Subject: A machine for jointing barrel staves

We supply machinery to small cooperages. Their coopers still joint stave edges by hand on a long plane, and few young people want the job. We would like you to design a robotic stave milling machine: the operator lays in a stave, and the machine mills one edge to its lengthwise curve and its bevel. He then turns the stave round for the other edge. We expect to sell ten a year.

The staves are oak, 800 to 1,200 mm long, 50 to 140 mm wide, 20 to 40 mm thick and never over 10 kg. Every stave has a different width. The barrels measure 600 to 700 mm across the belly, so bevels run up to 15 degrees. Width should be right within 0.2 mm either way. Allow for a cutting load of 300 N across the stave. One edge should take no more than 20 seconds, loading included, and the next stave should wait within reach.

Our customers have 400 V three-phase sockets of 32 A, air at 6 bar and chip extraction with 80 mm pipe. The machine must stand within 3.6 by 1.6 m and under 2.3 m high, though the operator's desk may stand apart. Their floors and lifting gear allow 1,600 kg. The operator loads from one long side, and the foreman wants to watch the cut from the end. It has to satisfy ISO 19085-1, and ISO 13855 for hands near the cutter.

A general steel fabricator with a machine shop will build it. They won't pay for patterns or moulds at this number, and their long welded frames can come out 5 mm off between distant holes. We aim at a build cost of 70,000 euros.

The designer's answer:

**What a stave asks for**

The bevel is half the angle that a stave fills in the barrel, about width over diameter. That is 50/700 rad, or 4 degrees, for the narrowest stave and 140/600 rad, or 13 degrees, for the widest. Widths are random, so the angle changes with every stave. A set of shaped cutters would mean constant tool changes. A tilting spindle with one straight cutter covers them all, and I give it 20 degrees each way.

A 5.5 kW spindle at 8,500 rpm gives 6.2 N m, or 99 N at the radius of a 125 mm cutter. The 300 N is therefore a peak. With four knives and a feed of 320 mm/s, each knife takes 19,200 / (8,500 x 4) = 0.56 mm.

**The tool travels, the stave lies still**

A stave carried past a fixed cutter would sweep about 2.5 m in front of the operator, and its clamps would drag their air lines along. With a travelling tool, the stave is always loaded in the same place. The slides hang from the roof, which leaves the loading side open and lets chips fall away from the rails.

The price of hanging is leverage: the cutter works nearly 900 mm below the X rails. A peak of 300 N makes 264 N m, which is 733 N on each rail at 360 mm spacing. The guides carry that easily, so stiffness decides the sizes.

**A closed roof girder**

The girder is a folded box of 4 mm steel, 690 x 185 mm and 2,780 mm long, with five ribs. A cast or fully machined beam would break the cost aim at ten a year. The welded lid matters most. The closed box twists by about 0.014 mm at the cutter under 264 N m, while the same trough left open is thousands of times softer in pure twist. A carriage of about 143 kg makes the box sag by 0.06 mm. The 4 mm floor is too thin for threads, so rails and screw housings sit on 20 mm pads.

**One steel wall, one clear wall**

Girder, bed, clamp beam, cable beam, chip frame and base all run between two end walls of 1,400 x 2,000 mm. The far wall is 12 mm steel. The near wall is clear, so that the foreman sees the cut. Knives leave at pi x 0.125 x 8,500/60 = 56 m/s, which rules out brittle acrylic; I choose 20 mm polycarbonate.

Polycarbonate creeps under bolts, so steel sleeves take the preload and rubber rings grip the sheet. It also grows more than steel: 56e-6 x 20 K x 1,072 mm = 1.2 mm at the furthest slot, which allows 1.5 mm. In bending it adds only 5% to the two walls' stiffness (2,300 x 20³ against 206,000 x 12³). I accept that for the view.

**Four axes**

- **X, 1,610 mm along the stave.** A 1.5 kW servo and a 32 x 32 ball screw give 2 pi x 4.8 x 0.9/0.032 = 848 N, and 667 mm/s at 1,250 rpm. Whirling settles the bearings. With a merely supported far end, the catalogue formula allows 15.1 x 26.9/1,810² x 10⁷ = 1,240 rpm, which is too little. Fixing both ends raises the factor to 21.9 and the limit to 1,798 rpm on rigid seats. Both limits stay 20% below whirling. On this girder I estimate whirling itself at about 1,600 rpm, so 1,250 rpm stays 22% below it. The far end therefore has two angular contact bearings back to back. Polyurethane rings catch the ball nut at both ends of travel.
- **Y, 400 mm across.** It follows the edge's curve. A 750 W servo, 1.5:1 bevel gears and a 10 mm lead give about 1,900 N against the 300 N of the cut.
- **Z, 250 mm.** A 5 mm lead gives 2,700 N. Slide and head weigh about 40 kg, or 390 N, and a spring brake holds them.
- **A, the bevel.** The cutter's centre is 230 mm below the tilt axis, so the cut asks for 300 x 0.23 = 69 N m. A 400 W servo through a 126:1 cycloidal reducer gives 1.27 x 126 x 0.75 = 120 N m.

Cross beam, saddle, column, head plate and cradle are milled from aluminium, to keep the hanging mass down.

**Holding a stave by one margin**

The cutter needs the whole of one edge free. Three 63 mm air cylinders press the other margin onto three rests, each with 1,870 N at 6 bar. At a friction of 0.25 that holds 1,400 N at the middle clamp. At the end of a 1,200 mm stave, leverage leaves 1,400 x 350/950 = 516 N against the 300 N. The pressure switch lets a cut go on down to 5.5 bar, which leaves 473 N. Cylinders of 50 mm would leave 516 x (50/63)² = 325 N, which is too little to spare when a loose stave can be thrown. Electric clamps would do the same for more money.

The clamps stand 350 mm apart, so an 800 mm stave lies under all three once the end stop is moved to its innermost place. Three outer rests carry the overhang of a wide stave.

Two jaws first push the stave against two stops. The jaws get 4 bar (251 N) and the stops 6 bar (377 N), so the stops don't yield. The jaws then sink 125 mm out of the cutter's way. For staves under 110 mm wide, the stops are moved 10 mm forward by hand and the outer rests are screwed down.

The clamps bend the bed beam, an 80 x 140 x 8 tube. Taken as pinned, it sees about 30 MPa but sags about 1.6 mm. That sag repeats, so heights are set with the clamps shut.

**Chips and hands**

A hood round the cutter opens only toward the stave, and a hose leads to an 80 mm pipe on the carriage. What escapes falls into a stainless hopper. With only 507 mm of depth, its long sides fall at 58 degrees but its ends at 22, so chips on the ends are brushed down.

A light curtain guards the loading side and a floor scanner watches behind it. A spring brake should stop the cutter in about 0.33 s, which asks for 1,600 x 0.33 = 528 mm, plus the delays of curtain and relay. The spindle may run only while the hood's mouth is at least 585 mm from the curtain.

**Making ten a year**

The mechanical pieces are cut from stock: sawn angle and tube, laser-cut and folded sheet, and milled or turned pieces where a fit matters. A laser would char the polycarbonate, so a large portal mill cuts and reams it. Carriage pads are machined after welding. The hopper has 12 mm holes for M6 screws, which lets each hole sit 3 mm off, or 6 mm between two distant holes. If hopper and frame are both 5 mm off in opposite ways, that is too little, so the frame's holes must be drilled from the finished hopper. Nor does the model allow yet for girder, beams and frames that differ by 5 mm in length: their ends must be machined to one length, or shimmed at the walls. Guides, screws, servos, spindle, cylinders and safety devices are bought.

**Cables, assembly and service**

The cabinet hangs outside the far wall. The X motor's cable runs through the girder. The other motor cables and the spindle's air pass through an energy chain to the carriage, where the Y motor sits. The rest go on through conduits to column and head. Check valves hold clamps and lift if air is lost.

Base, walls and posts go up first. Chip frame, hopper, bed, clamp beam and cable beam are lowered between the walls, then the complete gantry. Panels, cabinet, desk and chip pan follow. The hood slides off sideways for tool changes, and two hatches reach the filter bowls and air knobs.

**Check against the brief**

- **Stave sizes:** missed, as widths come mixed and the staves must first be sorted at 110 mm width, where the change-over is by hand. Staves under about 970 mm long also need the end stop moved. Thickness is met: the clamps open to 78 mm, and the knives are 60 mm high. Air must shift the stops and sink the outer rests instead; room and valves for this have to be worked out. The model that follows doesn't have this yet, and its release waits for it.
- **Bevel of 15 degrees:** met, 20.
- **Width within 0.2 mm:** to be tested; the first machine must be measured. A single pass would miss it at the 300 N peak, where I estimate 0.8 mm at the knives. Even the 99 N of full spindle power would give 0.26 mm if all of it acted across the stave. The first pass therefore leaves 0.5 mm, and a light second pass on the way back finishes the edge. It must stay well under 300 x 0.2/0.8 = 75 N. At most it meets 0.5 + 0.8 = 1.3 mm of oak. Even if that takes 150 N/mm², a high figure, the mean load is 150 x 40 x 1.3 x 320/56,000 = 45 N, which gives 0.12 mm.
- **300 N load:** met by the drives. The clamps' grip at a stave's end is to be tested, as the 473 N that stands against the 300 at 5.5 bar rests on a friction of 0.25.
- **20 s an edge:** to be tested. The motions add up to 13.1 s, of which the two passes take 2 x 1,280/320 = 8 s. That leaves 6.9 s to change the stave, refill the shelf, step clear of the scanner and press reset at the desk. The air, dumped when the curtain is broken, must build up again in that time too.
- **Next stave within reach:** met, by a shelf on the loading side, 950 mm high and 210 mm in from the front. It stands behind the light curtain, so it can be refilled only between cuts.
- **Floor space and height:** met: 3,248 x 1,444 mm over cabinet, camera box and valve handle, and 2,065 mm high.
- **1,600 kg:** estimated at 1,433 kg; to be weighed.
- **Supplies:** 400 V, 32 A and 6 bar are met, at about 12 kW behind a 25 A breaker. The 80 mm pipe fits, but it travels with the carriage, so the site needs a flexible hose.
- **View from the end:** met, through a clear wall 1,400 mm wide; the foreman looks past a camera box of 450 mm.
- **ISO 19085-1 and ISO 13855:** to be tested. Stopping time and the wall's impact strength are unproven. From a hand in the curtain to a still cutter, 585 mm allows 585/1,600 = 0.366 s, relay included. The brake leaves 0.036 s of that for curtain and relay, whose delays still have to be added up; if the sum or the measured time is longer, the curtain must move outward.
- **70,000 euros:** not costed; bought units and shop hours have to be added up before release. The folded girder, stock sections, air clamps and catalogue units serve it.

Two more weak spots remain. The suction hose bends tightly while cutting, at an estimated 2.4 diameters. The hopper's outlet is only 105 mm above the floor, so the pan under it is just 65 mm high. It holds about 15 litres if the chips are raked level. Left alone, they heap up at about 45 degrees and block the outlet at about 3 litres. Both must be mended: by a hose made for that bend, and by an extraction branch on the outlet, which the model lacks.

design.py (build123d, millimetres) builds the pieces and their assembly, and ends with product, the parts list, where each made piece names the folder of its shop programs. Part 1 of 5:

FILE: design.py
"""Robotic stave milling machine: a hanging X-Y-Z gantry with a tilting spindle joints the edge of a clamped oak stave.

x runs across the machine toward the operator, y along the stave, z up.
The machine's own axes are X along the stave, Y across it, Z up, and A, the bevel, about X.
"""

import math
from functools import cache
from types import SimpleNamespace as Sizes

from build123d import *


def pair(distance, middle=0):
    return (middle - distance / 2, middle + distance / 2)


def row(count, pitch, middle=0):
    return [middle + (k - (count - 1) / 2) * pitch for k in range(count)]


def grid(us, vs):
    return [(u, v) for u in us for v in vs]


def circle(d, count=4, start=45):
    turns = [math.radians(start + 360 * k / count) for k in range(count)]
    return [(d / 2 * math.cos(a), d / 2 * math.sin(a)) for a in turns]


def shifted(points, du, dv):
    return [(u + du, v + dv) for u, v in points]


# ---------------------------------------------------------------- sizes

# Metric screws
PITCH = {3: 0.5, 4: 0.7, 5: 0.8, 6: 1, 8: 1.25, 10: 1.5, 12: 1.75, 16: 2, 20: 2.5}
CORE = {3: 2.5, 4: 3.3, 5: 4.2, 6: 5, 8: 6.8, 10: 8.5, 12: 10.2, 16: 14, 20: 17.5}
CLEAR = {3: 3.4, 4: 4.5, 5: 5.5, 6: 6.6, 8: 9, 10: 11, 12: 13.5}
HEAD = {4: 7, 5: 8.5, 6: 10, 8: 13, 10: 16}
CLINCH = {4: (5.4, 7.9, 2), 5: (6.4, 8.7, 2), 6: (8.75, 11, 4)}  # clinch nuts: hole, body, height
lead_in = 0.5
cap_gap = 0.2  # a bearing cap presses on the outer ring, not on its housing
dowel_d, dowel_l = 8, 24  # ISO 2338

# End walls and the sections that run between them
length = 2800
wall = Sizes(w=1400, h=2000, z=65, r=20, near_t=20, far_t=12, y=length / 2)
wall_joint = Sizes(d=20, play=0.05, flats=16, slot=(23, 16.2), slot_r=4, ring_t=3, squeezed=2.4, washer=(10.5, 30, 2.5))
base = Sizes(x=-178, w=1032, z=75, leg=90, t=8, bolts=grid((*pair(806), *pair(592)), [64]))
foot = Sizes(d=170, stem=20, h=150, at=grid(pair(860), [45]), pad=60, pad_t=20)
tray = Sizes(x=-118, w=900, z=665, leg=80, t=8, bolts=grid(row(4, 268), [48]), screw_in=52, end_screws=pair(536), side_screws=row(4, 786))
post = Sizes(x=695, z=1067, h=1934, leg=80, t=8, bolts=grid(row(4, 536), [47]))
curtain = Sizes(x=646, z=1215, side=40, h=1500, inset=55, plug_z=1945, screws=pair(1530))
floor_scanner = Sizes(z=160, side=80, screws=pair(36))  # watches the floor between the light curtain and the base
hopper = Sizes(half_w=362, half_l=1312, flange=53, depth=507, throat=90, t=2, outlet=53, hole_d=12, washer=(6.4, 17, 3))  # what escapes the hood is brushed down it into a flat pan
chip_pan = Sizes(x=60, w=600, l=400, h=65)  # low enough to pass under the base
flange = Sizes(w=215, h=160, t=10, r=10, bolts=grid(pair(175), pair(120)), cable_d=40)
beam = Sizes(x=-145, w=80, h=140, t=8, r=16, l=length - 2 * flange.t, bed_z=760, clamp_z=1409, cable_d=18)
chain_beam = Sizes(x=-494, z=1388, w=80, h=40, t=5, flange_z=1491, way_z=1432, outlet_z=1410, rise_y=-1260, cable_d=70)  # an open channel, which plugs pass
lanes = dict(zip(("Y", "Z", "A", "spindle", "air", "scanner"), (-24.5, -14, -4.5, 7, 17.5, 24.5)))  # cables in the energy chain
girder = Sizes(x=55, w=690, z=1880, top=2065, t=4, rib_t=10, rib_h=40, ribs=row(5, 480, -250), cable_at=(175, -1319), cable_d=32)
gable = Sizes(x=30, half_top=535, half_foot=462, top=2060, knee=1980, foot=1855, bolts=grid(pair(964), [2036]) + grid(pair(856), [1875]),
              large_d=110, large=grid(pair(482), [1978]), small_d=80, small=grid(pair(162), [1994]))

# Closed side, with the air equipment
side_x = base.x - base.w / 2
panel = Sizes(z=1771, h=484, deep=38, t=3, slots=(1639, 1962), slot_in=21)
pane = Sizes(t=6, z=(100, 1580), screws_z=(125, 1560), service_w=700, w=1046, y=876, pitch=460, service_pitch=600, washer=(6.4, 18, 1.6))
air = Sizes(z=965, out=69, screws=grid(pair(220), pair(44)))
pressure_switch = Sizes(x=50, y=45, d=22, top=100)  # on the service unit's outlet
valve = Sizes(out=100, w=40, h=68, screws=grid(pair(54), [0]), outlets=row(6, 11),
              at=[(250, 1268), (-250, 1215), (250, 912), (-250, 835)])  # clamps, stops, jaws, lift
regulator = Sizes(at=(150, 941), side=36, screws=grid([0], pair(56)))  # the jaws push at 4 bar, so that the stops at 6 don't give way
panel_screws = shifted(air.screws, 0, air.z) + shifted(regulator.screws, *regulator.at) + [p for at in valve.at for p in shifted(valve.screws, *at)]
shut_off = Sizes(at=(-170, 965), side=40, port=21, screws=grid([0], pair(56)))  # on the outside
hatch = Sizes(w=260, h=170, lap=20, t=3, at=grid([0], (805, 1110)), screws=grid(pair(280), pair(190)))  # to the bowls and the knobs
hatch_screws = [p for at in hatch.at for p in shifted(hatch.screws, *at)]

# What is welded to the bed beam
cheek = Sizes(y=500, t=5, outline=[(-105, 679), (335, 679), (335, 724, 20), (92, 830), (-105, 830)])
arm = Sizes(side=30, t=3, r=5, y=400, z=713, x=414)
shelf = Sizes(x=(357, 490), l=1600, z=942, t=8, rests=grid([424], pair(650)), rest=(62, 40, 20), rest_foot=(72, 10), rest_screws=grid([0], pair(56)),
              guard_y=780, guard=[(398, 880), (450, 836), (450, 942), (398, 942)])
shelf_sensor = Sizes(at=(410, 700), w=40, d=20, h=40, lens_d=12, lens_z=30, screws=grid(pair(26), [0]))  # its lens faces the end of a stave on the blocks
stop_station = Sizes(at=(428, -690), w=54, side=68, screws=grid([0], pair(48)))  # under the shelf
outrigger = Sizes(x=-353, y=(-455, -395), z=699, t=12, screws=grid((-335, -280), [-432]))
bracket = Sizes(y=-400, t=5, foot_x=(-353, -260), lip_x=(-427, -393), lip_z=897, box=(-342, 918), box_screws=grid(pair(24), pair(40)))

# Stave fixture
stave = Sizes(l=1200, x=-160, w=134, t=30, z=967, land=35, r=450, belly=8, bevel=12)
stave_edge_z = stave.z + stave.t - stave.r + math.sqrt(stave.r ** 2 - (stave.w - stave.land) ** 2)
stations = row(3, 350)
deck = Sizes(z=beam.bed_z + beam.h / 2, t=12, x=(-295, 90), l=800, bay_x=-24, bay_l=670, screws=grid(pair(28, beam.x), (*pair(160), *pair(490), *pair(772))))
deck_top = deck.z + deck.t
rest = Sizes(w=66, d=50, h=44, screws=grid(pair(50), [0]), post_d=34, post_h=66, stud=16, stud_l=40, relief=(13, 4))
outer_rest = Sizes(x=-87, d=34, tip=12, h=50, m=10, l=230)  # outboard of the stave's centre of gravity; screwed down for staves under 110 wide
outer_rest_z = stave.z + stave.t - stave.r + math.sqrt((stave.r - stave.t) ** 2 - (outer_rest.x + outer_rest.tip / 2 - stave.x - stave.land) ** 2)
clamp = Sizes(side=75, l=213, bore=63, rod=20, stroke=80, out=48, rod_out=37, screws=grid(pair(50), pair(100)), foot_d=38, foot_h=44,
              stud=16, pitch=1.5, stud_l=32, ports=(-40, -198), port_d=16.7)
check = Sizes(stud=6, level=14, tee=22, pilot=16)
jaw = Sizes(y=300, w=30, h=56, bore=20, rod=10, rods=grid([0], pair(25)), cap=12, piston=13, plate=8, pad=8, pad_screws=grid([0], pair(40)))
pusher = Sizes(x=2, z=990, stroke=125, out=5)
stopper = Sizes(x=-226, z=982, stroke=50, out=50)
stool = Sizes(x=-242, w=120, h=80, l=46, t=6, r=12, foot_screws=grid(pair(60), [0]), top_screws=grid((-40, -10), [0]),
              forward=10)  # its second place, for staves under 110 wide, brings their edge out from under the clamps
lift = Sizes(x=14, z=952, t=10, stroke=125, rods=pair(510), rod_d=16, rod_l=200, bush_d=24, bush_l=50, collar=(32, 7), wiper=(22, 4),
             side=47, l=169, screws=grid(pair(32.5), pair(32.5)), ports=(-14, -161), port_d=9.7)
lift_rail = Sizes(w=80, t=15, z=785)
lift_rail_top = lift_rail.z + lift_rail.t
finger = Sizes(y=pair(380), t=10, h=16, tip=(-120, 14.7), heel=(-62, 10), screws=grid(pair(24, lift.x), [0]))
end_stop = Sizes(x=(-270, -135), h=270, foot=110, t=6, screws=grid([-152], (40, 85)),
                 seats=grid([-152], row(6, 45, -27.5)))  # five places, so that staves from 800 long lie under all three clamps

# Camera box on the outside of the near wall
box = Sizes(x=118, z=1240, w=386, h=240, deep=100, flange=32, t=2, screws=grid(pair(428), pair(170)),
            camera_x=-90, lamp_x=60, screw_y=-60, cable_at=(-30, -60))

# Bought guides, screws and motors, to their catalogue sizes
guide_25 = Sizes(w=23, h=22, m=6, sink=9, block_w=48, block_l=84, total=40, holes=grid(pair(35), pair(35)))
guide_20 = Sizes(w=20, h=17.5, m=5, sink=8.5, block_w=44, block_l=80, total=30, holes=grid(pair(36), pair(32)))
rail_pitch = 60
stop_pin = Sizes(d=20, h=28, m=10, stud=13, thread=15.5)
nut_32 = Sizes(screw=32, d=58, l=67, flange=92, flats=68, t=15, m=8, holes=grid(pair(37), pair(64)))
nut_20 = Sizes(screw=20, d=36, l=44, flange=58, flats=44, t=10, m=5, holes=grid(pair(23.5), pair(40.7)))
servo_1500 = Sizes(side=100, spigot=95, pcd=115, m=8, shaft=19, shaft_l=45, t=10, l=145, brake=0, encoder=48)
servo_750 = Sizes(side=80, spigot=70, pcd=90, m=5, shaft=19, shaft_l=35, t=8, l=115, brake=0, encoder=60)
servo_750_braked = Sizes(**{**vars(servo_750), "l": 100, "brake": 35})
servo_400 = Sizes(side=60, spigot=50, pcd=70, m=4, shaft=14, shaft_l=30, t=7, l=100, brake=35, encoder=50)
encoder_l = 20
x_drive = Sizes(servo=servo_1500, side=110, l=125, chamber=62, neck=45, bearing=(25, 52, 20.6), thread=(25, 1.5), locknut=(38, 12), locknut_face=33, tail=20,
                coupling=(55, 17, 87), m=8, sink=35, screws=grid(pair(86), (38, 95)), cap_d=84, cap_t=6, cap_pcd=68, cap_m=5,
                end_w=110, end_t=47, end_over=32, end_bearing=(25, 52, 15), end_screws=grid(pair(86), (12, 33)), end_sink=12, end_thread=16, screw=32, lead=32)
x_end_cap = Sizes(r=6, recess=2, play=0.3)
x_end_seats = [x_drive.end_t - k * x_drive.end_bearing[2] for k in (2, 1)]  # two 7205 back to back hold the X screw's far end against tilting
z_drive = Sizes(servo=servo_750_braked, side=84, l=98, chamber=46, neck=30, bearing=(15, 35, 15.9), thread=(15, 1), locknut=(25, 10), tail=12,
                coupling=(40, 12, 67), m=6, sink=27, screws=grid(pair(66), (30, 70)), cap_d=60, cap_t=5, cap_pcd=48, cap_m=4,
                end_w=70, end_t=20, end_over=21, end_bearing=(15, 32, 9), end_screws=pair(52), end_sink=6.5, screw=20, lead=5)

# X: the carriage under the girder
x_axis = Sizes(range=(-1510, 100), rails=pair(360, girder.x), blocks=(300, 600), pad_w=40, pad_t=20, pad_end=12, motor_y=-1190, end_y=703, overrun=15)
x_buffer = Sizes(d=58, bore=35, l=35, pilot_l=2, play=0.2)
pad_z = girder.z - x_axis.pad_t
x_screw_z = pad_z - x_drive.side / 2
x_between = x_axis.end_y - x_axis.motor_y
x_screw_tip = x_between + x_drive.end_t + x_drive.locknut[1] + 2
carriage = Sizes(y=(250, 650), t=12, left=(-285, -45), right=(160, 368), web=10, apron_y=470, apron_z=1600, windows=grid((-195, 247), [1726]), window_d=85,
                 ties=grid((-76, 177, 239, 301), [1642]), rib_x=125, skirt_x=-95, skirt_z=(1330, 1500), skirt_t=4, lug=(50, 18), lug_screws=pair(36))
block_pad = Sizes(w=50, l=370, t=6)
nut_pad = Sizes(w=130, z=(-65, 51), t=30, face_d=94, sink=21, notch=100, nipple_d=11)
carriage_z = pad_z - guide_25.total - block_pad.t - carriage.t
hangers_x = (x_axis.rails[0] - carriage.web / 2, carriage.right[1] - carriage.web)
lugs_x = [x - carriage.lug[0] / 2 for x in hangers_x]
grease = Sizes(at=grid((-228, 308), [285]), screws=grid(pair(64), [0]))
lip = Sizes(t=8, h=24)
boom = Sizes(x=320, w=70, end=1020, t=6, gland_z=1750)
conduit = Sizes(d=28, thread=32, flats=36, gland_l=30, edge=28, loop_y=1260, loop_z=1140)  # from the boom to the column, and on to the head
work_lamp = Sizes(x=-101, y=-1335, screws=grid([0], pair(70)))
spark_at = (322, -1337)
scanner = Sizes(x=-58, z=1400, screws=grid([0], pair(60)))
# The site's extraction joins the pipe at its upper pull ring, and a hose leads from its mouth to the cutter's hood
pipe = Sizes(d=80, t=1.5, lip=92, lip_t=2, y=300, z=1704, x=(-435, -15), bend=128, stub=106, ears=130, screws=pair(110), gap=1)
chain = Sizes(w=90, h=35, r=118, pitch=46, start=-1070, bend_y=520, end_y=430, floor=3, trough=(-1080, 720), trough_w=104, t=3, screws=pair(40), tow=30, tow_t=4, tow_hole=18)  # run
chain_z = chain_beam.z + chain_beam.h + chain.t
chain_anchor = grid(chain.screws, [chain.start + 15])
tow_x = (-541, -235)

# Y: the cross slide
head_x = 95
y_axis = Sizes(range=(-145, 255), y=538, z=1550, rails=pair(66), blocks=(85, 215), nut_x=130, lead=10, ratio=1.5, overrun=0)
cross = Sizes(x=(-290, 510), y=(-58, 32), h=86, channel=46, floor=-32, grooves=pair(54), cap_t=20, end_float=2.5,
              end_screws=grid((-45, 5), pair(66)), gearbox_screws=grid((-35, 22), pair(66)))
gearbox = Sizes(l=108, w=90, top=200, journal=54, web=(-65, -55), m=8)
nut_housing = Sizes(l=40, y_screws=grid(pair(24), pair(24, 20)), z_screws=grid(pair(62), pair(22, 20)), z_w=76)
saddle = Sizes(x=(45, 325), z=(1440, 1640), step=(155, 1488), y=y_axis.y + cross.y[1] + guide_20.total, t=15)

# Z and A: column and tilting head
column = Sizes(x=240, w=170, z=(1025, 1640), y=saddle.y + saddle.t, t=50, floor=15, channel=90, fix_z=(1460, 1622), fix_x=pair(56))
z_axis = Sizes(range=(-150, 100), z=1300, rails=pair(130, column.x), blocks=pair(120, 1300), motor_z=1613, end_z=1070, nut_z=1320, overrun=0)
z_screw_y = column.y + column.floor + z_drive.side / 2
slide = Sizes(y=column.y + column.t + guide_20.total, t=20, w=180, h=200, ear=67)
reducer = Sizes(d=133, flange=22, body=112, l=56, pcd=123, pilot=94, pilot_l=6, output=86, output_pcd=66, output_pilot=32, bearing_z=40, ratio=126)  # cycloidal unit, size 25
reducer_seal = Sizes(bore=100, cord=2, groove_w=2.7, groove_h=1.5)  # O-rings on both faces of the head plate keep the reducer's grease in
motor_seal = Sizes(bore=54, cord=1.5, groove_w=2.1, groove_h=1.1)
cable_arm = Sizes(x=312, w=54, z=1530, t=6, h=100, gland_z=1580, drop_y=950, screws=grid([305], (1575, 1615)))
head_bracket = Sizes(z=(1275, 1350), t=4, gland_y=760, screws=grid([cable_arm.x], pair(24, z_axis.z)))
cradle = Sizes(w=100, z=(-125, 105), t=20, screws=grid(pair(60), pair(160)), hood_screws=grid((-10, 30), [-112]))
spindle = Sizes(w=103, d=120, drop=230, nose=(90, 130), top=400, brake=70, fan=60, plug=35, plug_z=368)
spindle_y = slide.y + slide.t + reducer.l + cradle.t + spindle.d / 2
cutter = Sizes(d=125, h=60, arbor=30, knives=4, recess=14)
hood = Sizes(x=(-68, 73), z=(-36, 104), t=3, chin=(-35, 12), brow=34, slot=92, spigot=(-25, 58), spigot_l=35)
hood_y = spindle.d / 2 + cradle.t
hose = Sizes(d=86, cuff_d=90, cuff_l=28)
tilt_range = (-20, 20)

# Cabinet on the outside of the far wall
cabinet = Sizes(x=-200, z=1340, w=800, h=1400, d=300, t=2, lip=30, spacer=20, spacer_d=20, spacer_t=4, plate_x=(-230, 370), plate_z=(-520, 560), plate_t=3,
                bolts=grid((-205, 345), (-470, 500)), fan=150, fan_hole=125, fan_screws=grid(pair(137), pair(137)),
                fans=((-200, -500), (200, 500)), isolator=(150, -300), earth=(200, -600), cover_earth=(280, -600), shell_earth=(60, -600), glands=[(250, 150), (310, 150)],
                inlet=(140, 150), inlet_d=50, inlet_screws=grid(pair(60), pair(60)))
door = Sizes(w=cabinet.w + 30, h=cabinet.h + 14, skirt=20, gap=4, gasket=(15, 6), swing=120, latches=grid([-345], pair(700)), cam=35)
hinge = Sizes(x=door.w / 2 + 8, y=283, z=pair(1000), d=14, pin=8, h=40, t=5, wall_screws=grid((-28, -48), [-20]), leaf=105, door_screws=grid((-75, -95), [20]))
cover_y = cabinet.d + door.gap + cabinet.t
hinge_wall_screws = [p for z in hinge.z for p in shifted(hinge.wall_screws, hinge.y, z)]
hinge_door_screws = [p for z in hinge.z for p in shifted(hinge.door_screws, hinge.x, z)]
earth_stud = 6
rack_y = cabinet.t + cabinet.spacer + cabinet.plate_t
servo_drives = grid(row(4, 80, -50), [330])
drive_size, inverter_size, inverter_at = (60, 170, 180), (140, 180, 260), (235, 320)
safety_plug = (20, 28)
din = Sizes(x=((-190, 190), (-190, 340)), z=(-120, -360), screw_in=10)  # EN 60715 top-hat rails 35 x 7.5
modules = {"Controller": ((170, 90, 100), [(-80, 0)]), "Safety relay": ((68, 115, 100), [(40, 0)]), "Power supply": ((60, 125, 125), [(120, 0)]),
           "Terminal block": ((50, 50, 60), [(140, 1)]), "Breaker": ((54, 75, 85), [(75, 1)]), "Mains filter": ((60, 110, 120), [(5, 1)]),
           "Contactor": ((45, 95, 85), [(-70, 1), (-130, 1)]), "Servo breaker": ((54, 75, 85), [(220, 1)]), "Inverter breaker": ((54, 75, 85), [(285, 1)])}
board = Sizes(w=140, h=80, t=1.6, at=(280, -120), holes=grid(row(3, 65), pair(70)), hole_d=3.2, standoff=12,
              supply_x=-47, inputs_x=32, valves_x=-33, brakes_x=(30, 50))

# Console
console = Sizes(x=1056, y=1200, turn=-29, base=400, base_t=8, post=70, post_t=3, post_z=950, cable_z=(40, 75), tilt=40, gusset=(95, 190), side=400, deep=215, shift=-40,
                t=2, lid=22, lid_screws=pair(300), plate=(300, 105), plate_z=100, plate_screws=grid(pair(280), pair(85, 100)),
                screen=(220, 270), screen_y=25, screen_screws=grid(pair(234), pair(284, 25)), key=(0, -165), stop=(40, 150), reset=(130, 150), button_d=22,
                earth=(-100, 0), anchors=grid(pair(330), pair(330)))


def rail_span(axis, guide):
    """From end to end of a rail: all that its blocks run over, with the stroke of the buffers."""
    beyond = guide.block_l / 2 + axis.overrun
    return (min(axis.blocks) + axis.range[0] - beyond, max(axis.blocks) + axis.range[1] + beyond)


def rail_holes(axis, guide):
    a, b = rail_span(axis, guide)
    return row(int((b - a - 20) // rail_pitch) + 1, rail_pitch, (a + b) / 2)


def rail_stops(axis, guide):
    a, b = rail_span(axis, guide)
    return (a - stop_pin.d / 2, b + stop_pin.d / 2)


def jaw_length(cylinder):
    return cylinder.stroke + 2 * jaw.cap + jaw.piston


def jaw_screws(cylinder):
    return (jaw.cap / 2, jaw_length(cylinder) - jaw.cap / 2)


# The bolts of each wall, four to a member
wall_bolts = {
    "base": shifted(base.bolts, base.x, base.z),
    "tray": [(tray.x + x, tray.z - z) for x, z in tray.bolts],
    "girder": shifted(gable.bolts, gable.x, 0),
    "post": [(post.x - x, post.z + z) for z, x in post.bolts],
    "bed": shifted(flange.bolts, beam.x, beam.bed_z),
    "clamp": shifted(flange.bolts, beam.x, beam.clamp_z),
    "chain": [(chain_beam.x + x, chain_beam.flange_z + z) for z, x in flange.bolts],
}
wall_grips = {"base": base.t, "tray": tray.t, "girder": flange.t, "post": post.t, "bed": flange.t, "clamp": flange.t, "chain": flange.t}
all_wall_bolts = [p for points in wall_bolts.values() for p in points]
fitted_bolts = {member: bolts if member in ("bed", "clamp", "chain") else bolts[2:3] for member, bolts in wall_bolts.items()}
slotted_bolts = {member: [p for p in bolts if p not in fitted_bolts[member]] for member, bolts in wall_bolts.items()}
slot_turns = {"base": 0, "tray": 0, "girder": 0, "post": 90}
girder_way = (gable.x + gable.small[1][0], gable.small[1][1])
cable_ways = [(flange.cable_d, [(beam.x, beam.bed_z), (beam.x, beam.clamp_z), girder_way]), (chain_beam.cable_d, [(chain_beam.x, chain_beam.way_z)])]
side_screws_y = [*row(3, pane.pitch, -pane.y), *pair(pane.service_pitch), *row(3, pane.pitch, pane.y)]
camera_way_y, switch_way_y, sensor_way_y = -1250, 520, -360


# ---------------------------------------------------------------- features
# A reach is (from, to) along an axis, or a length about 0. Points across an axis are (y, z), (x, z) or (x, y).

PLANES = {"x": Plane.YZ, "y": Plane.XZ, "z": Plane.XY}
WAYS = {"+x": (1, 0, 0), "-x": (-1, 0, 0), "+y": (0, 1, 0), "-y": (0, -1, 0), "+z": (0, 0, 1), "-z": (0, 0, -1)}
CUT, KEEP = Mode.SUBTRACT, Mode.INTERSECT
MIDDLE = ((0, 0),)


def ends(reach):
    return sorted(reach) if isinstance(reach, (tuple, list)) else pair(reach)


def pull(sketch, axis, reach, mode=Mode.ADD):
    a, b = ends(reach)
    extrude(PLANES[axis].offset(-a if axis == "y" else a) * sketch, amount=b - a, dir=WAYS["+" + axis], mode=mode)


def outline(corners):
    """A polygon; a corner's third number is its radius."""
    with BuildSketch(mode=Mode.PRIVATE) as sketch:
        with BuildLine():
            Polyline(*[c[:2] for c in corners], close=True)
        make_face()
        for u, v, *radius in corners:
            if radius:
                fillet(sketch.vertices().sort_by_distance((u, v, 0))[0], radius[0])
    return sketch.sketch


def plate(axis, reach, corners, mode=Mode.ADD):
    pull(outline(corners), axis, reach, mode)


def slab(axis, reach, u, v, r=0, at=MIDDLE, mode=Mode.ADD):
    """Rectangles with corners of radius r, pulled along the axis."""
    (u0, u1), (v0, v1) = ends(u), ends(v)
    with BuildSketch(mode=Mode.PRIVATE) as sketch:
        with Locations(*shifted(at, (u0 + u1) / 2, (v0 + v1) / 2)):
            RectangleRounded(u1 - u0, v1 - v0, r) if r else Rectangle(u1 - u0, v1 - v0)
    pull(sketch.sketch, axis, reach, mode)


def block(x, y, z, mode=Mode.ADD):
    slab("z", z, x, y, mode=mode)


def boss(d, axis, reach, at=MIDDLE, mode=Mode.ADD):
    with BuildSketch(mode=Mode.PRIVATE) as sketch:
        with Locations(*at):
            Circle(d / 2)
    pull(sketch.sketch, axis, reach, mode)


def hexagon(flats, reach, mode=Mode.ADD):
    with BuildSketch(mode=Mode.PRIVATE) as sketch:
        RegularPolygon(flats / 2, 6, major_radius=False)
    pull(sketch.sketch, "z", reach, mode)


def holes(d, axis, reach, at=MIDDLE):
    boss(d, axis, reach, at, CUT)


def tapped(m, axis, face, depth, at=MIDDLE):
    """Blind threads, drilled three pitches deeper; the sign of depth is their way along the axis."""
    holes(m, axis, (face, face + depth), at)
    holes(CORE[m], axis, (face, face + depth + math.copysign(3 * PITCH[m], depth)), at)


def counterbored(m, axis, face, other, at, sink=None):
    holes(CLEAR[m], axis, (face, other), at)
    holes(HEAD[m] + 1.5, axis, (face, face + math.copysign(sink or m + 0.5, other - face)), at)


def turned(corners, mode=Mode.ADD):
    """A profile of (diameter, z) revolved about z."""
    revolve(Plane.XZ * outline([(d / 2, *rest_of) for d, *rest_of in corners]), Axis.Z, mode=mode)


def seat(d, face, depth):
    """A fitting bore along z with its lead-in."""
    step = math.copysign(lead_in, depth)
    turned([(0, face), (d + 2 * lead_in, face), (d, face + step), (d, face + depth), (0, face + depth)], CUT)


def ring_groove(seal, face, way):
    """For an O-ring in a face square to z."""
    inner, outer = pair(2 * seal.groove_w, seal.bore + seal.cord)
    floor = face + way * seal.groove_h
    turned([(inner, face), (outer, face), (outer, floor), (inner, floor)], CUT)


def tube(axis, reach, u, v, t, r):
    slab(axis, reach, u, v, r)
    slab(axis, reach, u - 2 * t, v - 2 * t, r - t, mode=CUT)


def bend_radius(t):
    return t if t < 3 else 1.5 * t


def folded(axis, reach, path, t):
    """Sheet bent along the axis; the metal lies to the left of the path."""
    points = [Vector(*p) for p in path]
    ways = [(b - a).normalized() for a, b in zip(points, points[1:])]
    near, far = [], []
    for point, before, after in zip(points, [ways[0], *ways], [*ways, ways[-1]]):
        across = Vector(0, 0, 1).cross(before + after) * (t / (1 + before.dot(after)))
        turn, r = before.cross(after).Z, bend_radius(t)
        radii = ((), ()) if abs(turn) < 1e-9 else ((r + t,), (r,)) if turn > 0 else ((r,), (r + t,))
        near.append((point.X, point.Y, *radii[0]))
        far.append((point.X + across.X, point.Y + across.Y, *radii[1]))
    plate(axis, reach, near + far[::-1])


def trough(axis, reach, w, h, t):
    folded(axis, reach, [(-w / 2, h), (-w / 2, 0), (w / 2, 0), (w / 2, h)], t)


def pan(w, l, h, t):
    """A sheet on z = 0 with four edges folded up and relieved corners."""
    corner = 2 * (bend_radius(t) + t)
    trough("y", l - corner, w, h, t)
    trough("x", w - corner, l, h, t)


def angle(l, leg, t, mitred=True):
    """An equal angle along x, with its heel on the axis."""
    plate("x", l, [(0, 0), (leg, 0), (leg, t), (t, t), (t, leg), (0, leg)])
    if mitred:
        plate("z", (0, leg), [(-l / 2, 0), (l / 2, 0), (l / 2 - leg, leg), (leg - l / 2, leg)], KEEP)


# ---------------------------------------------------------------- frame

def make_near_wall():
    """Solid polycarbonate: it is the guard in line with the cutter (ISO 19085-1). Its screws go in dry, as thread locker cracks it."""
    with BuildPart() as part:
        through = (-wall.near_t, 0)
        slab("y", through, wall.w, (wall.z, wall.z + wall.h), wall.r)
        # The beams' sleeves all fit reamed holes; each long member has one such hole, and slots along it in which the sheet can grow
        holes(wall_joint.d, "y", through, sum(fitted_bolts.values(), []))
        for member, turn in slot_turns.items():
            slab("y", through, *wall_joint.slot[::-1 if turn else 1], wall_joint.slot_r, slotted_bolts[member], CUT)
        holes(5, "y", through, shifted(box.screws, box.x, box.z))
        holes(6, "y", through, grid([side_x + panel.slot_in], panel.slots))
        holes(beam.cable_d, "y", through, shifted([box.cable_at], box.x, box.z))
    return part.part


def make_wall_sleeve():
    """Takes a bolt's preload, under which the polycarbonate would creep, and sets the squeeze of the rubber ring that grips the sheet."""
    with BuildPart() as part:
        d, l = wall_joint.d - wall_joint.play, wall.near_t + wall_joint.squeezed
        turned([(CLEAR[10], 0), (d - 2 * lead_in, 0), (d, lead_in), (d, l - lead_in), (d - 2 * lead_in, l), (CLEAR[10], l)])
    return part.part


def make_slot_sleeve():
    """A wall sleeve whose two flats bear on the sides of a slot, and slide along them."""
    sleeve_blank = make_wall_sleeve()
    with BuildPart() as part:
        add(sleeve_blank)
        block(wall_joint.d, wall_joint.flats, (0, wall.near_t + wall_joint.squeezed), KEEP)
    return part.part


def make_far_wall():
    with BuildPart() as part:
        through = (0, wall.far_t)
        slab("y", through, wall.w, (wall.z, wall.z + wall.h), wall.r)
        holes(10, "y", through, all_wall_bolts + shifted(cabinet.bolts, cabinet.x, cabinet.z))
        holes(6, "y", through, grid([side_x + panel.slot_in], panel.slots) + shifted([cabinet.earth], cabinet.x, cabinet.z))
        for d, at in cable_ways:
            holes(d, "y", through, at)
    return part.part


def make_base_end():
    with BuildPart() as part:
        angle(base.w, base.leg, base.t)
        holes(CLEAR[10], "y", (0, base.t), base.bolts)
        holes(foot.stem + 2, "z", (0, base.t), foot.at)
    return part.part


def make_foot_pad():
    """Welded to both legs of the angle; it gives the foot a full diameter of thread."""
    with BuildPart() as part:
        block(foot.pad, (base.t - foot.at[0][1], foot.pad / 2), (0, foot.pad_t))
        holes(foot.stem, "z", (0, foot.pad_t))
    return part.part


def make_base_front():
    with BuildPart() as part:
        angle(length, base.leg, base.t)
    return part.part


def make_base_back():
    with BuildPart() as part:
        angle(length, base.leg, base.t)
        holes(6, "y", (0, base.t), grid(side_screws_y, [pane.screws_z[0] - base.z]))
    return part.part


def make_tray_end():
    with BuildPart() as part:
        angle(tray.w, tray.leg, tray.t)
        holes(CLEAR[10], "y", (0, tray.t), tray.bolts)
        holes(6, "z", (0, tray.t), grid(tray.end_screws, [tray.screw_in]))
    return part.part


def make_tray_side():
    with BuildPart() as part:
        angle(length, tray.leg, tray.t)
        holes(6, "z", (0, tray.t), grid(tray.side_screws, [tray.screw_in]))
    return part.part


def make_post():
    with BuildPart() as part:
        angle(post.h, post.leg, post.t, mitred=False)
        holes(CLEAR[10], "z", (0, post.t), post.bolts)
        heights = [way * (unit.z + z - post.z) for unit in (curtain, floor_scanner) for z in unit.screws for way in (1, -1)]  # either end may be up
        holes(6, "y", (0, post.t), grid(heights, [curtain.inset]))
    return part.part


def hopper_wall(reach, across, screws):
    """One face of the funnel: its rim lies at y = reach and is 2 x across long."""
    throat = hopper.throat / 2
    slope = math.hypot(reach - throat, hopper.depth)
    start = 6
    half = across - (across - throat) * start / slope
    face = Plane((0, reach, 0), x_dir=(1, 0, 0), z_dir=(0, hopper.depth, throat - reach))
    with BuildPart() as part:
        folded("x", 2 * half, [(reach + hopper.flange, 0), (reach, 0), (throat, -hopper.depth)], hopper.t)
        for way in (1, -1):
            corner = outline([(way * half, start), (way * throat, slope), (way * throat, slope + 1), (way * (half + 1), slope + 1), (way * (half + 1), start)])
            extrude(face * corner, amount=2 * hopper.t, both=True, mode=CUT)
        holes(hopper.hole_d, "z", (-hopper.t, 0), screws)  # wide, as hopper and tray both move in welding
    return part.part


def make_hopper_side():
    return hopper_wall(hopper.half_w, hopper.half_l, grid(tray.side_screws, [tray.w / 2 - tray.screw_in]))


def make_hopper_end():
    return hopper_wall(hopper.half_l, hopper.half_w, grid(tray.end_screws, [wall.y - tray.screw_in]))


def make_hopper_floor():
    with BuildPart() as part:
        block(hopper.throat, hopper.throat, (-hopper.t, 0))
        holes(pipe.d - 2 * pipe.t, "z", (-hopper.t, 0))
    return part.part


def make_chip_pan():
    """Stands on the floor under the hopper's outlet; its front edge reaches past the base, where a hand can take it."""
    with BuildPart() as part:
        pan(chip_pan.w, chip_pan.l, chip_pan.h, hopper.t)
    return part.part


def beam_flange(hole_d, cable_d=0, cable_at=MIDDLE):
    with BuildPart() as part:
        slab("y", flange.t, flange.w, flange.h, flange.r)
        holes(hole_d, "y", flange.t, flange.bolts)
        if cable_d:
            holes(cable_d, "y", flange.t, cable_at)
    return part.part


def make_near_flange():
    return beam_flange(10)


def make_far_flange():
    return beam_flange(CLEAR[10], flange.cable_d)


def make_chain_flange():
    return beam_flange(CLEAR[10], chain_beam.cable_d, [(chain_beam.flange_z - chain_beam.way_z, 0)])


def make_bed_beam():
    with BuildPart() as part:
        tube("y", beam.l, beam.w, beam.h, beam.t, beam.r)
        screws = deck.screws + shifted(end_stop.seats, 0, stave.l / 2)
        holes(8, "z", (0, beam.h / 2), shifted(screws, -beam.x, 0))
        holes(beam.cable_d, "x", (-beam.w / 2, 0), [(sensor_way_y, 0)])
        holes(beam.cable_d, "x", (0, beam.w / 2), [(stop_station.at[1], 0)])
    return part.part


def make_clamp_beam():
    with BuildPart() as part:
        tube("y", beam.l, beam.w, beam.h, beam.t, beam.r)
        holes(8, "z", (-beam.h / 2, 0), [p for y in stations for p in shifted(clamp.screws, 0, y)])
        holes(beam.cable_d, "x", (0, beam.w / 2), [(camera_way_y, 0)])
        holes(beam.cable_d, "x", (-beam.w / 2, 0), [(switch_way_y, 0)])
    return part.part


def make_chain_beam():
    """x runs along the machine."""
    with BuildPart() as part:
        block(beam.l, chain_beam.w, (0, chain_beam.h))
        block(beam.l, chain_beam.w - 2 * chain_beam.t, (chain_beam.t, chain_beam.h), CUT)
        holes(beam.cable_d, "y", (0, chain_beam.w / 2), [(valve.at[0][0], chain_beam.outlet_z - chain_beam.z)])
    return part.part


def make_chain_trough():
    with BuildPart() as part:
        trough("y", chain.trough, chain.trough_w, chain.h + 5, chain.t)
        holes(CLINCH[6][0], "z", (0, chain.t), chain_anchor)
    return part.part


def make_gable():
    with BuildPart() as part:
        half = [(gable.half_foot, gable.foot, 10), (gable.half_top, gable.knee, 10), (gable.half_top, gable.top, 5)]
        plate("y", flange.t, half + [(-x, z, r) for x, z, r in half[::-1]])
        block(pair(girder.w, girder.x - gable.x), flange.t, (gable.knee, girder.top))
        holes(gable.large_d, "y", flange.t, gable.large)
        holes(gable.small_d, "y", flange.t, gable.small)
        holes(CLEAR[10], "y", flange.t, gable.bolts)
    return part.part


def make_girder():
    with BuildPart() as part:
        trough("y", beam.l, girder.w, girder.top - girder.t - girder.z, girder.t)
        holes(girder.cable_d, "z", (0, girder.t), shifted([girder.cable_at], -girder.x, 0))
        holes(beam.cable_d, "x", (0, girder.w), grid(pair(length - 2 * curtain.inset), [curtain.plug_z - girder.z]))
        holes(CLINCH[5][0], "z", (0, girder.t), shifted(work_lamp.screws, work_lamp.x - girder.x, work_lamp.y))
        holes(CLINCH[6][0], "z", (0, girder.t), shifted([spark_at], -girder.x, 0))
    return part.part


def make_girder_lid():
    with BuildPart() as part:
        block(girder.w, beam.l, (-girder.t, 0))
    return part.part


def make_girder_rib():
    with BuildPart() as part:
        half, snipe = girder.w / 2 - girder.t, 10
        plate("y", girder.rib_t, [(snipe - half, 0), (half - snipe, 0), (half, snipe), (half, girder.rib_h), (-half, girder.rib_h), (-half, snipe)])
    return part.part


def make_rail_pad():
    with BuildPart() as part:
        first, last = rail_stops(x_axis, guide_25)
        block(x_axis.pad_w, (first - x_axis.pad_end, last + x_axis.pad_end), (0, x_axis.pad_t))
        holes(guide_25.m, "z", (0, x_axis.pad_t), grid([0], rail_holes(x_axis, guide_25)))
        holes(stop_pin.m, "z", (0, x_axis.pad_t), grid([0], (first, last)))
    return part.part


def make_motor_pad():
    with BuildPart() as part:
        block(x_drive.side + 20, (0, x_drive.l), (0, x_axis.pad_t))
        holes(x_drive.m, "z", (0, x_axis.pad_t), x_drive.screws)
    return part.part


def make_bearing_pad():
    with BuildPart() as part:
        block(x_drive.end_w + 20, 2 * x_drive.end_t, (0, x_axis.pad_t))
        holes(x_drive.m, "z", (0, x_axis.pad_t), shifted(x_drive.end_screws, 0, -x_drive.end_t / 2))
    return part.part


def make_upper_panel():
    """x along the machine, y up, z toward the inside."""
    with BuildPart() as part:
        pan(length, panel.h, panel.deep, panel.t)
        slab("x", length, CLEAR[6], 14, 3, grid([z - panel.z for z in panel.slots], [panel.slot_in + 2]), CUT)
        holes(CLINCH[6][0], "z", (0, panel.t), grid(side_screws_y, [pane.screws_z[1] - panel.z]))
    return part.part


def make_side_pane():
    with BuildPart() as part:
        slab("x", (-pane.t, 0), pane.w, pane.z, 5)
        holes(CLEAR[6] + 0.4, "x", (-pane.t, 0), grid(row(3, pane.pitch), pane.screws_z))
    return part.part


def make_service_panel():
    with BuildPart() as part:
        through = (-pane.t, 0)
        slab("x", through, pane.service_w, pane.z, 5)
        holes(CLEAR[6], "x", through, grid(pair(pane.service_pitch), pane.screws_z))
        holes(5, "x", through, panel_screws + hatch_screws + shifted(shut_off.screws, *shut_off.at))
        holes(shut_off.port + 1, "x", through, [shut_off.at])
        slab("x", through, hatch.w, hatch.h, 15, hatch.at, CUT)
    return part.part


def make_hatch():
    with BuildPart() as part:
        slab("x", (-hatch.t, 0), hatch.w + 2 * hatch.lap, hatch.h + 2 * hatch.lap, 8)
        holes(CLEAR[5], "x", (-hatch.t, 0), hatch.screws)
    return part.part


def make_camera_box():
    """Its face lies on z = 0, its flanges on the wall at z = box.deep; y points down."""
    with BuildPart() as part:
        half, corner, under = box.w / 2, 2 * (bend_radius(box.t) + box.t), box.deep - box.t
        folded("y", box.h - corner, [(-half - box.flange, under), (-half, under), (-half, 0), (half, 0), (half, under), (half + box.flange, under)], box.t)
        slab("z", (0, box.deep), box.w + 2 * box.flange, box.h - corner, 8, mode=KEEP)
        trough("x", box.w - corner, box.h, under, box.t)
        block((-half, 38 - half), (-box.h / 2, box.t - box.h / 2), (box.deep - 6, box.deep), CUT)  # clears a washer of the clamp beam
        holes(CLEAR[5], "z", (under, box.deep), box.screws)
        holes(CLEAR[4], "y", (0, box.h / 2), grid((*pair(20, box.camera_x), *pair(100, box.lamp_x)), [box.deep + box.screw_y]))
    return part.part


# ---------------------------------------------------------------- bed and fixture

def make_cheek():
    with BuildPart() as part:
        plate("y", cheek.t, cheek.outline)
    return part.part


def mitred_tube(l):
    """Square tube along x from 0, mitred about x = l; its long side is -y."""
    with BuildPart() as part:
        half = arm.side / 2
        tube("x", (0, l + half), arm.side, arm.side, arm.t, arm.r)
        plate("z", arm.side, [(l + half, -half), (l + half, half), (l - half, half)], CUT)
    return part.part


def make_shelf_arm():
    return mitred_tube(arm.x - beam.x - beam.w / 2)


def make_shelf_post():
    return mitred_tube(shelf.z - arm.z)


def make_shelf_rail():
    with BuildPart() as part:
        tube("y", 2 * arm.y - arm.side, arm.side, arm.side, arm.t, arm.r)
    return part.part


def make_shelf():
    with BuildPart() as part:
        slab("z", (0, shelf.t), shelf.x, shelf.l, 10)
        holes(6, "z", (0, shelf.t), [p for at in shelf.rests for p in shifted(shelf.rest_screws, *at)])
        holes(CLEAR[4], "z", (0, shelf.t), shifted(shelf_sensor.screws, *shelf_sensor.at) + shifted(stop_station.screws, *stop_station.at))
    return part.part


def make_shelf_guard():
    with BuildPart() as part:
        plate("y", cheek.t, shelf.guard)
    return part.part


def make_shelf_block():
    with BuildPart() as part:
        (w, d, h), (foot_l, foot_t) = shelf.rest, shelf.rest_foot
        block(w, d, (0, h))
        slab("z", (0, foot_t), w, foot_l, 3)
        holes(CLEAR[6], "z", (0, foot_t), shelf.rest_screws)
    return part.part


def make_outrigger():
    with BuildPart() as part:
        block((outrigger.x, beam.x - beam.w / 2), outrigger.y, (0, outrigger.t))
        holes(6, "z", (0, outrigger.t), outrigger.screws)
    return part.part


def make_side_bracket():
    with BuildPart() as part:
        (x0, x1), (lip0, lip1), z = bracket.foot_x, bracket.lip_x, outrigger.z + outrigger.t
        under = bracket.lip_z - 16
        plate("y", (0, bracket.t), [(x0, z + 14), (x1, z + 14), (-300, 812), (-300, 948, 5), (-385, 948, 5), (-385, under), (lip0, under), (lip0, 835)])
        folded("x", bracket.foot_x, [(-50, z), (bracket.t, z), (bracket.t, z + 14)], bracket.t)
        folded("x", (lip0, lip1), [(bracket.t, under), (bracket.t, bracket.lip_z), (-30, bracket.lip_z)], bracket.t)
        holes(CLEAR[6], "z", (z, z + bracket.t), shifted(outrigger.screws, 0, -bracket.y))
        holes(CLEAR[4], "y", (0, bracket.t), shifted(bracket.box_screws, *bracket.box))
    return part.part


def make_deck():
    """The lift bar sinks through its bay, and the fingers through its slots."""
    with BuildPart() as part:
        (x0, x1), through = deck.x, (0, deck.t)
        half = [(deck.bay_x, deck.bay_l / 2, 10), (x1, deck.bay_l / 2, 10), (x1, deck.l / 2, 10), (x0, deck.l / 2, 10)]
        plate("z", through, half + [(x, -y, r) for x, y, r in half[::-1]])
        slab("z", through, (finger.tip[0] - 5, 0), finger.t + 10, 5, grid([0], finger.y), CUT)
        holes(CLEAR[8], "z", through, deck.screws)
        holes(6, "z", through, [p for y in stations for p in shifted(rest.screws, beam.x, y)])
        holes(outer_rest.m, "z", through, grid([outer_rest.x], stations))
        holes(CLEAR[6], "z", through, [p for y in pair(2 * jaw.y) for p in shifted(stool.foot_screws, stool.x, y)])
    return part.part


def make_lift_rail():
    """Carries both bushes and the cylinder; its holes are made in one jig after welding."""
    with BuildPart() as part:
        through = (0, lift_rail.t)
        block(lift_rail.w, 2 * cheek.y - cheek.t, through)
        holes(lift.bush_d, "z", through, grid([0], lift.rods))
        holes(CLEAR[6], "z", through, lift.screws)  # ISO 21287 cylinder, bore 32
        holes(15, "z", through)
    return part.part


def make_rest_base():
    with BuildPart() as part:
        slab("z", (0, rest.h), rest.w, rest.d, 3)
        holes(rest.stud, "z", (0, rest.h))
        holes(CLEAR[6], "z", (0, rest.h), rest.screws)
    return part.part


def make_rest_post():
    """Screwed up or down to the stave's own bow, and locked by a nut."""
    with BuildPart() as part:
        d, m, shoulder, tip = rest.post_d, rest.stud, -rest.post_h, -rest.post_h - rest.stud_l
        root, relief = rest.relief
        turned([(0, 0), (d - 2, 0), (d, -1), (d, shoulder), (root, shoulder), (root, shoulder - relief), (m, shoulder - relief), (m, tip + 1.5), (root, tip), (0, tip)])
        holes(7, "y", d, [(0, shoulder + 15)])  # for a tommy bar
    return part.part


def make_clamp_foot():
    with BuildPart() as part:
        d, h = clamp.foot_d, clamp.foot_h
        turned([(0, 0), (d - 2, 0), (d, 1), (d, h - 4), (d - 8, h), (0, h)])
        holes(clamp.stud, "z", (h - clamp.stud_l - 2.5, h))  # ISO 15552 rod end, M16 x 1.5
        holes(clamp.stud - clamp.pitch, "z", (h - clamp.stud_l - 6, h))
    return part.part


def make_end_stop():
    with BuildPart() as part:
        folded("x", end_stop.x, [(0, end_stop.h), (0, 0), (end_stop.foot, 0)], end_stop.t)
        slab("y", (0, end_stop.foot), end_stop.x, (-20, end_stop.h), 10, mode=KEEP)
        slab("z", (0, end_stop.t), CLEAR[8], 22, 4, end_stop.screws, CUT)
        holes(CLEAR[10], "y", (0, end_stop.t), grid([end_stop.x[0] + 18], (end_stop.h - 20, end_stop.h - 128)))
    return part.part


def make_stool():
    with BuildPart() as part:
        tube("y", stool.l, stool.w, stool.h, stool.t, stool.r)
        holes(6, "z", (-stool.h / 2, 0), stool.foot_screws + shifted(stool.foot_screws, -stool.forward, 0))
        holes(6, "z", (0, stool.h / 2), stool.top_screws)
    return part.part


def make_riser():
    with BuildPart() as part:
        h, front = stopper.z - jaw.w / 2 - deck_top - stool.h, stopper.x - stool.x
        slab("z", (0, h), (front - jaw_length(stopper) - 2, front + 2), jaw.h, 3)
        counterbored(6, "z", h, 0, stool.top_screws, 12)
        tapped(5, "z", h, -12, [(front - x, 0) for x in jaw_screws(stopper)])
    return part.part


def make_jaw_pad():
    with BuildPart() as part:
        slab("x", (-jaw.pad, 0), jaw.w, jaw.h, 3)
        counterbored(4, "x", -jaw.pad, 0, jaw.pad_screws)
    return part.part


def make_lift_bar():
    with BuildPart() as part:
        x0, x1, tip = lift.x - 20, lift.x + 20, pusher.x + jaw_length(pusher) + 4
        inner, outer = pair(50, jaw.y)
        half = [(x1, inner, 10), (tip, inner, 5), (tip, outer, 5), (x0, outer, 5)]
        plate("z", (0, lift.t), half + [(x, -y, r) for x, y, r in half[::-1]])
        holes(CLEAR[8], "z", (0, lift.t), grid([lift.x], (0, *lift.rods)))
        holes(CLEAR[5], "z", (0, lift.t), grid([pusher.x + x for x in jaw_screws(pusher)], pair(2 * jaw.y)) + [p for y in finger.y for p in shifted(finger.screws, 0, y)])
    return part.part


def make_support_finger():
    """Carries the stave's overhanging side until the clamps close, and sinks with the jaws."""
    with BuildPart() as part:
        back, tip_x, heel_x = lift.x + 20, finger.tip[0], finger.heel[0]
        plate("y", finger.t, [(back, -finger.h, 3), (back, 0), (heel_x + 17, 0, 5), finger.heel, (*finger.tip, 2), (tip_x, 7, 2), (heel_x, -finger.h, 5)])
        holes(5, "z", (-finger.h, 0), finger.screws)
    return part.part

def make_guide_rod():
    with BuildPart() as part:
        d, l = lift.rod_d, lift.rod_l
        turned([(0, 0), (d - 2, 0), (d, -1), (d, 1 - l), (d - 2, -l), (0, -l)])
        tapped(8, "z", 0, -18)
    return part.part


def make_guide_bush():
    with BuildPart() as part:
        collar, top = lift.collar
        d, bore, low = lift.bush_d + 0.06, lift.rod_d + 0.12, top - lift.bush_l  # 0.06 tight in the plate, which closes the bore to 0.07 of play
        turned([(bore, top), (collar - 1, top), (collar, top - lead_in), (collar, 0), (d, 0), (d, low + 1), (d - 2, low), (bore, low)])
        seat(lift.wiper[0], top, -lift.wiper[1])
    return part.part


# ---------------------------------------------------------------- screw drives: z runs along the screw, away from the motor; the mounting face is -y

def drive_housing(drive):
    servo, half, (_, seat_d, seat_l) = drive.servo, drive.side / 2, drive.bearing
    with BuildPart() as part:
        end = drive.l - cap_gap
        slab("z", (0, end), drive.side, drive.side, 4)
        holes(drive.chamber, "z", (0, drive.l - seat_l - 7))
        holes(drive.neck, "z", (0, drive.l))
        seat(servo.spigot, 0, 4)
        seat(seat_d, end, cap_gap - seat_l)
        tapped(servo.m, "z", 0, 2 * servo.m + 4, circle(servo.pcd))
        tapped(drive.cap_m, "z", end, -13, circle(drive.cap_pcd))
        counterbored(drive.m, "y", half, -half, drive.screws, drive.sink)
        holes(15, "y", (0, half), grid([0], (drive.coupling[1] + 8, drive.coupling[2] - 8)))  # a key reaches the coupling's screws
    return part.part


def bearing_cap(drive):
    with BuildPart() as part:
        boss(drive.cap_d, "z", (0, drive.cap_t))
        holes(drive.neck, "z", (0, drive.cap_t))
        holes(CLEAR[drive.cap_m], "z", (0, drive.cap_t), circle(drive.cap_pcd))
    return part.part


def end_housing(drive):
    bore, d, w = drive.end_bearing
    with BuildPart() as part:
        slab("z", (0, drive.end_t), drive.end_w, (-drive.side / 2, drive.end_over), 2)
        seat(d, 0, w + 1)
        holes(d - 6, "z", (0, drive.end_t))
        counterbored(drive.m, "y", drive.end_over, -drive.side / 2, grid(drive.end_screws, [drive.end_t / 2]), drive.end_sink)
    return part.part


def make_x_drive_housing():
    return drive_housing(x_drive)


def make_z_drive_housing():
    return drive_housing(z_drive)


def make_x_bearing_cap():
    return bearing_cap(x_drive)


def make_z_bearing_cap():
    return bearing_cap(z_drive)


def make_x_end_housing():
    """The pretensioned screw draws its bearings against the seat's shoulder. The Z servo passes under it."""
    drive, foot, end = x_drive, -x_drive.side / 2, x_drive.end_t - x_end_cap.recess - cap_gap
    with BuildPart() as part:
        slab("z", (0, end), drive.end_w, (foot, drive.end_over), 2)
        holes(drive.neck, "z", (0, end))
        seat(drive.end_bearing[1], end, x_end_seats[0] - end)
        tapped(drive.cap_m, "z", end, -13, circle(drive.cap_pcd))
        counterbored(drive.m, "y", drive.end_over, foot, drive.end_screws, drive.end_sink)
    return part.part


def make_x_end_cap():
    """Its recess centres it on the outer ring that it clamps."""
    with BuildPart() as part:
        through, side = (-x_end_cap.recess, x_drive.cap_t), 2 * x_drive.end_over
        slab("z", through, side, side, x_end_cap.r)
        holes(x_drive.end_bearing[1] + x_end_cap.play, "z", (-x_end_cap.recess, 0))
        holes(x_drive.neck, "z", through)
        holes(CLEAR[x_drive.cap_m], "z", through, circle(x_drive.cap_pcd))
    return part.part


def make_x_buffer():
    """Polyurethane of 90 Shore A, which the ball nut runs into. Its pilot centres it in a bearing's neck, clear of the screw."""
    with BuildPart() as part:
        d, bore, l, pilot, tip = x_buffer.d, x_buffer.bore, x_buffer.l, x_drive.neck - x_buffer.play, -x_buffer.pilot_l
        turned([(bore, tip), (pilot - 2 * lead_in, tip), (pilot, tip + lead_in), (pilot, 0), (d, 0), (d, l - 1), (d - 2, l), (bore, l)])
    return part.part


def make_z_end_housing():
    return end_housing(z_drive)


# ---------------------------------------------------------------- X carriage

def block_screws(guide, along, across):
    """The screws of the blocks at these places along and across their rails."""
    return [p for at in grid(along, across) for p in shifted(guide.holes, *at)]


def make_block_pad():
    """Both pads are faced in one plane after welding."""
    with BuildPart() as part:
        block(block_pad.w, pair(block_pad.l, sum(x_axis.blocks) / 2), (0, block_pad.t))
        holes(CLEAR[guide_25.m], "z", (0, block_pad.t), block_screws(guide_25, [0], x_axis.blocks))
    return part.part


def make_nut_pad():
    """Counterbored and bored after welding, square to the block pads. The nut's flange lies sunk in it, which leaves room for the buffer."""
    with BuildPart() as part:
        through = (0, nut_pad.t)
        block(nut_pad.w, through, nut_pad.z)
        holes(nut_pad.face_d, "y", (0, nut_pad.sink))
        holes(nut_32.d, "y", through)
        holes(nut_32.m, "y", through, [(v, u) for u, v in nut_32.holes])
        holes(nut_pad.nipple_d, "x", (0, nut_pad.w / 2), [(nut_pad.sink - nut_32.t / 2, 0)])  # for the grease nipple in the flange's rim
    return part.part


def carriage_plate(reach, side):
    with BuildPart() as part:
        slab("z", (0, carriage.t), reach, carriage.y, 5)
        holes(CLEAR[guide_25.m], "z", (0, carriage.t), block_screws(guide_25, [x_axis.rails[side]], x_axis.blocks) + shifted(grease.screws, *grease.at[side]))
    return part.part


def make_left_carriage_plate():
    return carriage_plate(carriage.left, 0)


def make_right_carriage_plate():
    return carriage_plate(carriage.right, 1)


def make_apron():
    with BuildPart() as part:
        through, x0, x1 = (0, carriage.web), carriage.left[0], carriage.right[1]
        plate("y", through, [(x0, carriage.apron_z + 50), (-150, carriage.apron_z), (x1, carriage.apron_z), (x1, carriage_z), (x0, carriage_z)])
        holes(carriage.window_d, "y", through, carriage.windows)
        holes(nut_pad.notch, "y", through, [(girder.x, x_screw_z)])
        holes(CLEAR[5], "y", through, carriage.ties)
    return part.part


def make_skirt():
    """Keeps chips off the column, and carries the edge scanner."""
    with BuildPart() as part:
        low, high = carriage.skirt_z
        folded("x", (carriage.skirt_x, hangers_x[1]), [(-40, low), (0, low), (0, high)], carriage.skirt_t)
        holes(CLEAR[4], "y", (-carriage.skirt_t, 0), shifted(scanner.screws, scanner.x, scanner.z))
    return part.part


def make_carriage_rib():
    with BuildPart() as part:
        (low, high), t = carriage.skirt_z, carriage.skirt_t
        plate("x", (0, carriage.web), [(-40, low + 12), (-t, low + 12), (-t, high + 2), (0, high + 2), (0, 1750), (-40, 1750)])
    return part.part


def make_left_hanger():
    with BuildPart() as part:
        front, split, low = carriage.y[0] - carriage.apron_y, pipe.y + pipe.gap / 2 - carriage.apron_y, y_axis.z - cross.h / 2
        plate("x", (0, carriage.web), [(front, carriage_z), (front, carriage_z - 18), (split, carriage_z - 18, 5), (split, pipe.z - 80), (-70, low),
                                       (8, low), (8, low + cross.h), (0, low + cross.h), (0, carriage_z)])
        holes(pipe.d, "x", (0, carriage.web), [(pipe.y - carriage.apron_y, pipe.z)])
        tapped(5, "y", split, 12, shifted(grid([carriage.web / 2], pipe.screws), 0, pipe.z))
    return part.part


def make_right_hanger():
    with BuildPart() as part:
        front, low = carriage.y[0] + 5 - carriage.apron_y, y_axis.z - cross.h / 2
        plate("x", (0, carriage.web), [(front, carriage_z), (front, carriage_z - 18), (-70, low), (-70, 1270, 10), (0, 1270), (0, low),
                                       (8, low), (8, low + cross.h), (0, low + cross.h), (0, carriage_z)])
    return part.part


def make_carriage_gusset():
    with BuildPart() as part:
        plate("x", (0, carriage.web), [(0, 0), (0, -150), (12, -150), (140, -12), (140, 0)])
    return part.part


def make_carriage_lip():
    with BuildPart() as part:
        block((0, lip.t), (carriage.y[0] + 5, carriage.apron_y), (-lip.h, 0))
    return part.part


def make_cable_boom():
    """Lapped under the carriage plate; its end is bent down for the conduit's gland."""
    with BuildPart() as part:
        folded("x", boom.w, [(boom.end, boom.gland_z - conduit.edge), (boom.end, carriage_z), (carriage.y[1] - 50, carriage_z)], boom.t)
        holes(conduit.thread + 0.5, "y", (boom.end - boom.t, boom.end), [(0, boom.gland_z)])
        holes(9, "z", (carriage_z - boom.t, carriage_z), grid(pair(44), row(3, 90, boom.end - 230)))  # for cable ties
    return part.part


def make_beam_lug():
    """Both lugs are faced in one plane after welding."""
    with BuildPart() as part:
        w, t = carriage.lug
        block(w, (-t, 0), cross.h)
        holes(CLEAR[10], "y", (-t, 0), grid([0], carriage.lug_screws))
        holes(dowel_d, "y", (-t, 0))
    return part.part


def make_tow_arm():
    """Turned half round when fitted."""
    with BuildPart() as part:
        middle = sum(tow_x) / 2
        angle(tow_x[1] - tow_x[0], chain.tow, chain.tow_t, mitred=False)
        holes(CLEAR[6], "z", (0, chain.tow_t), [(middle - chain_beam.x - x, chain.tow_hole) for x in chain.screws])
    return part.part


def make_pipe_cap():
    with BuildPart() as part:
        split = -pipe.gap / 2
        half = [(split, 68), (split - 20, 68, 3), (split - 20, 48), (-56, 28, 15)]
        plate("x", (0, carriage.web), half + [(y, -z, *r) for y, z, *r in half[::-1]])
        holes(pipe.d, "x", (0, carriage.web))
        holes(CLEAR[5], "y", (split - 20, split), grid([carriage.web / 2], pipe.screws))
    return part.part
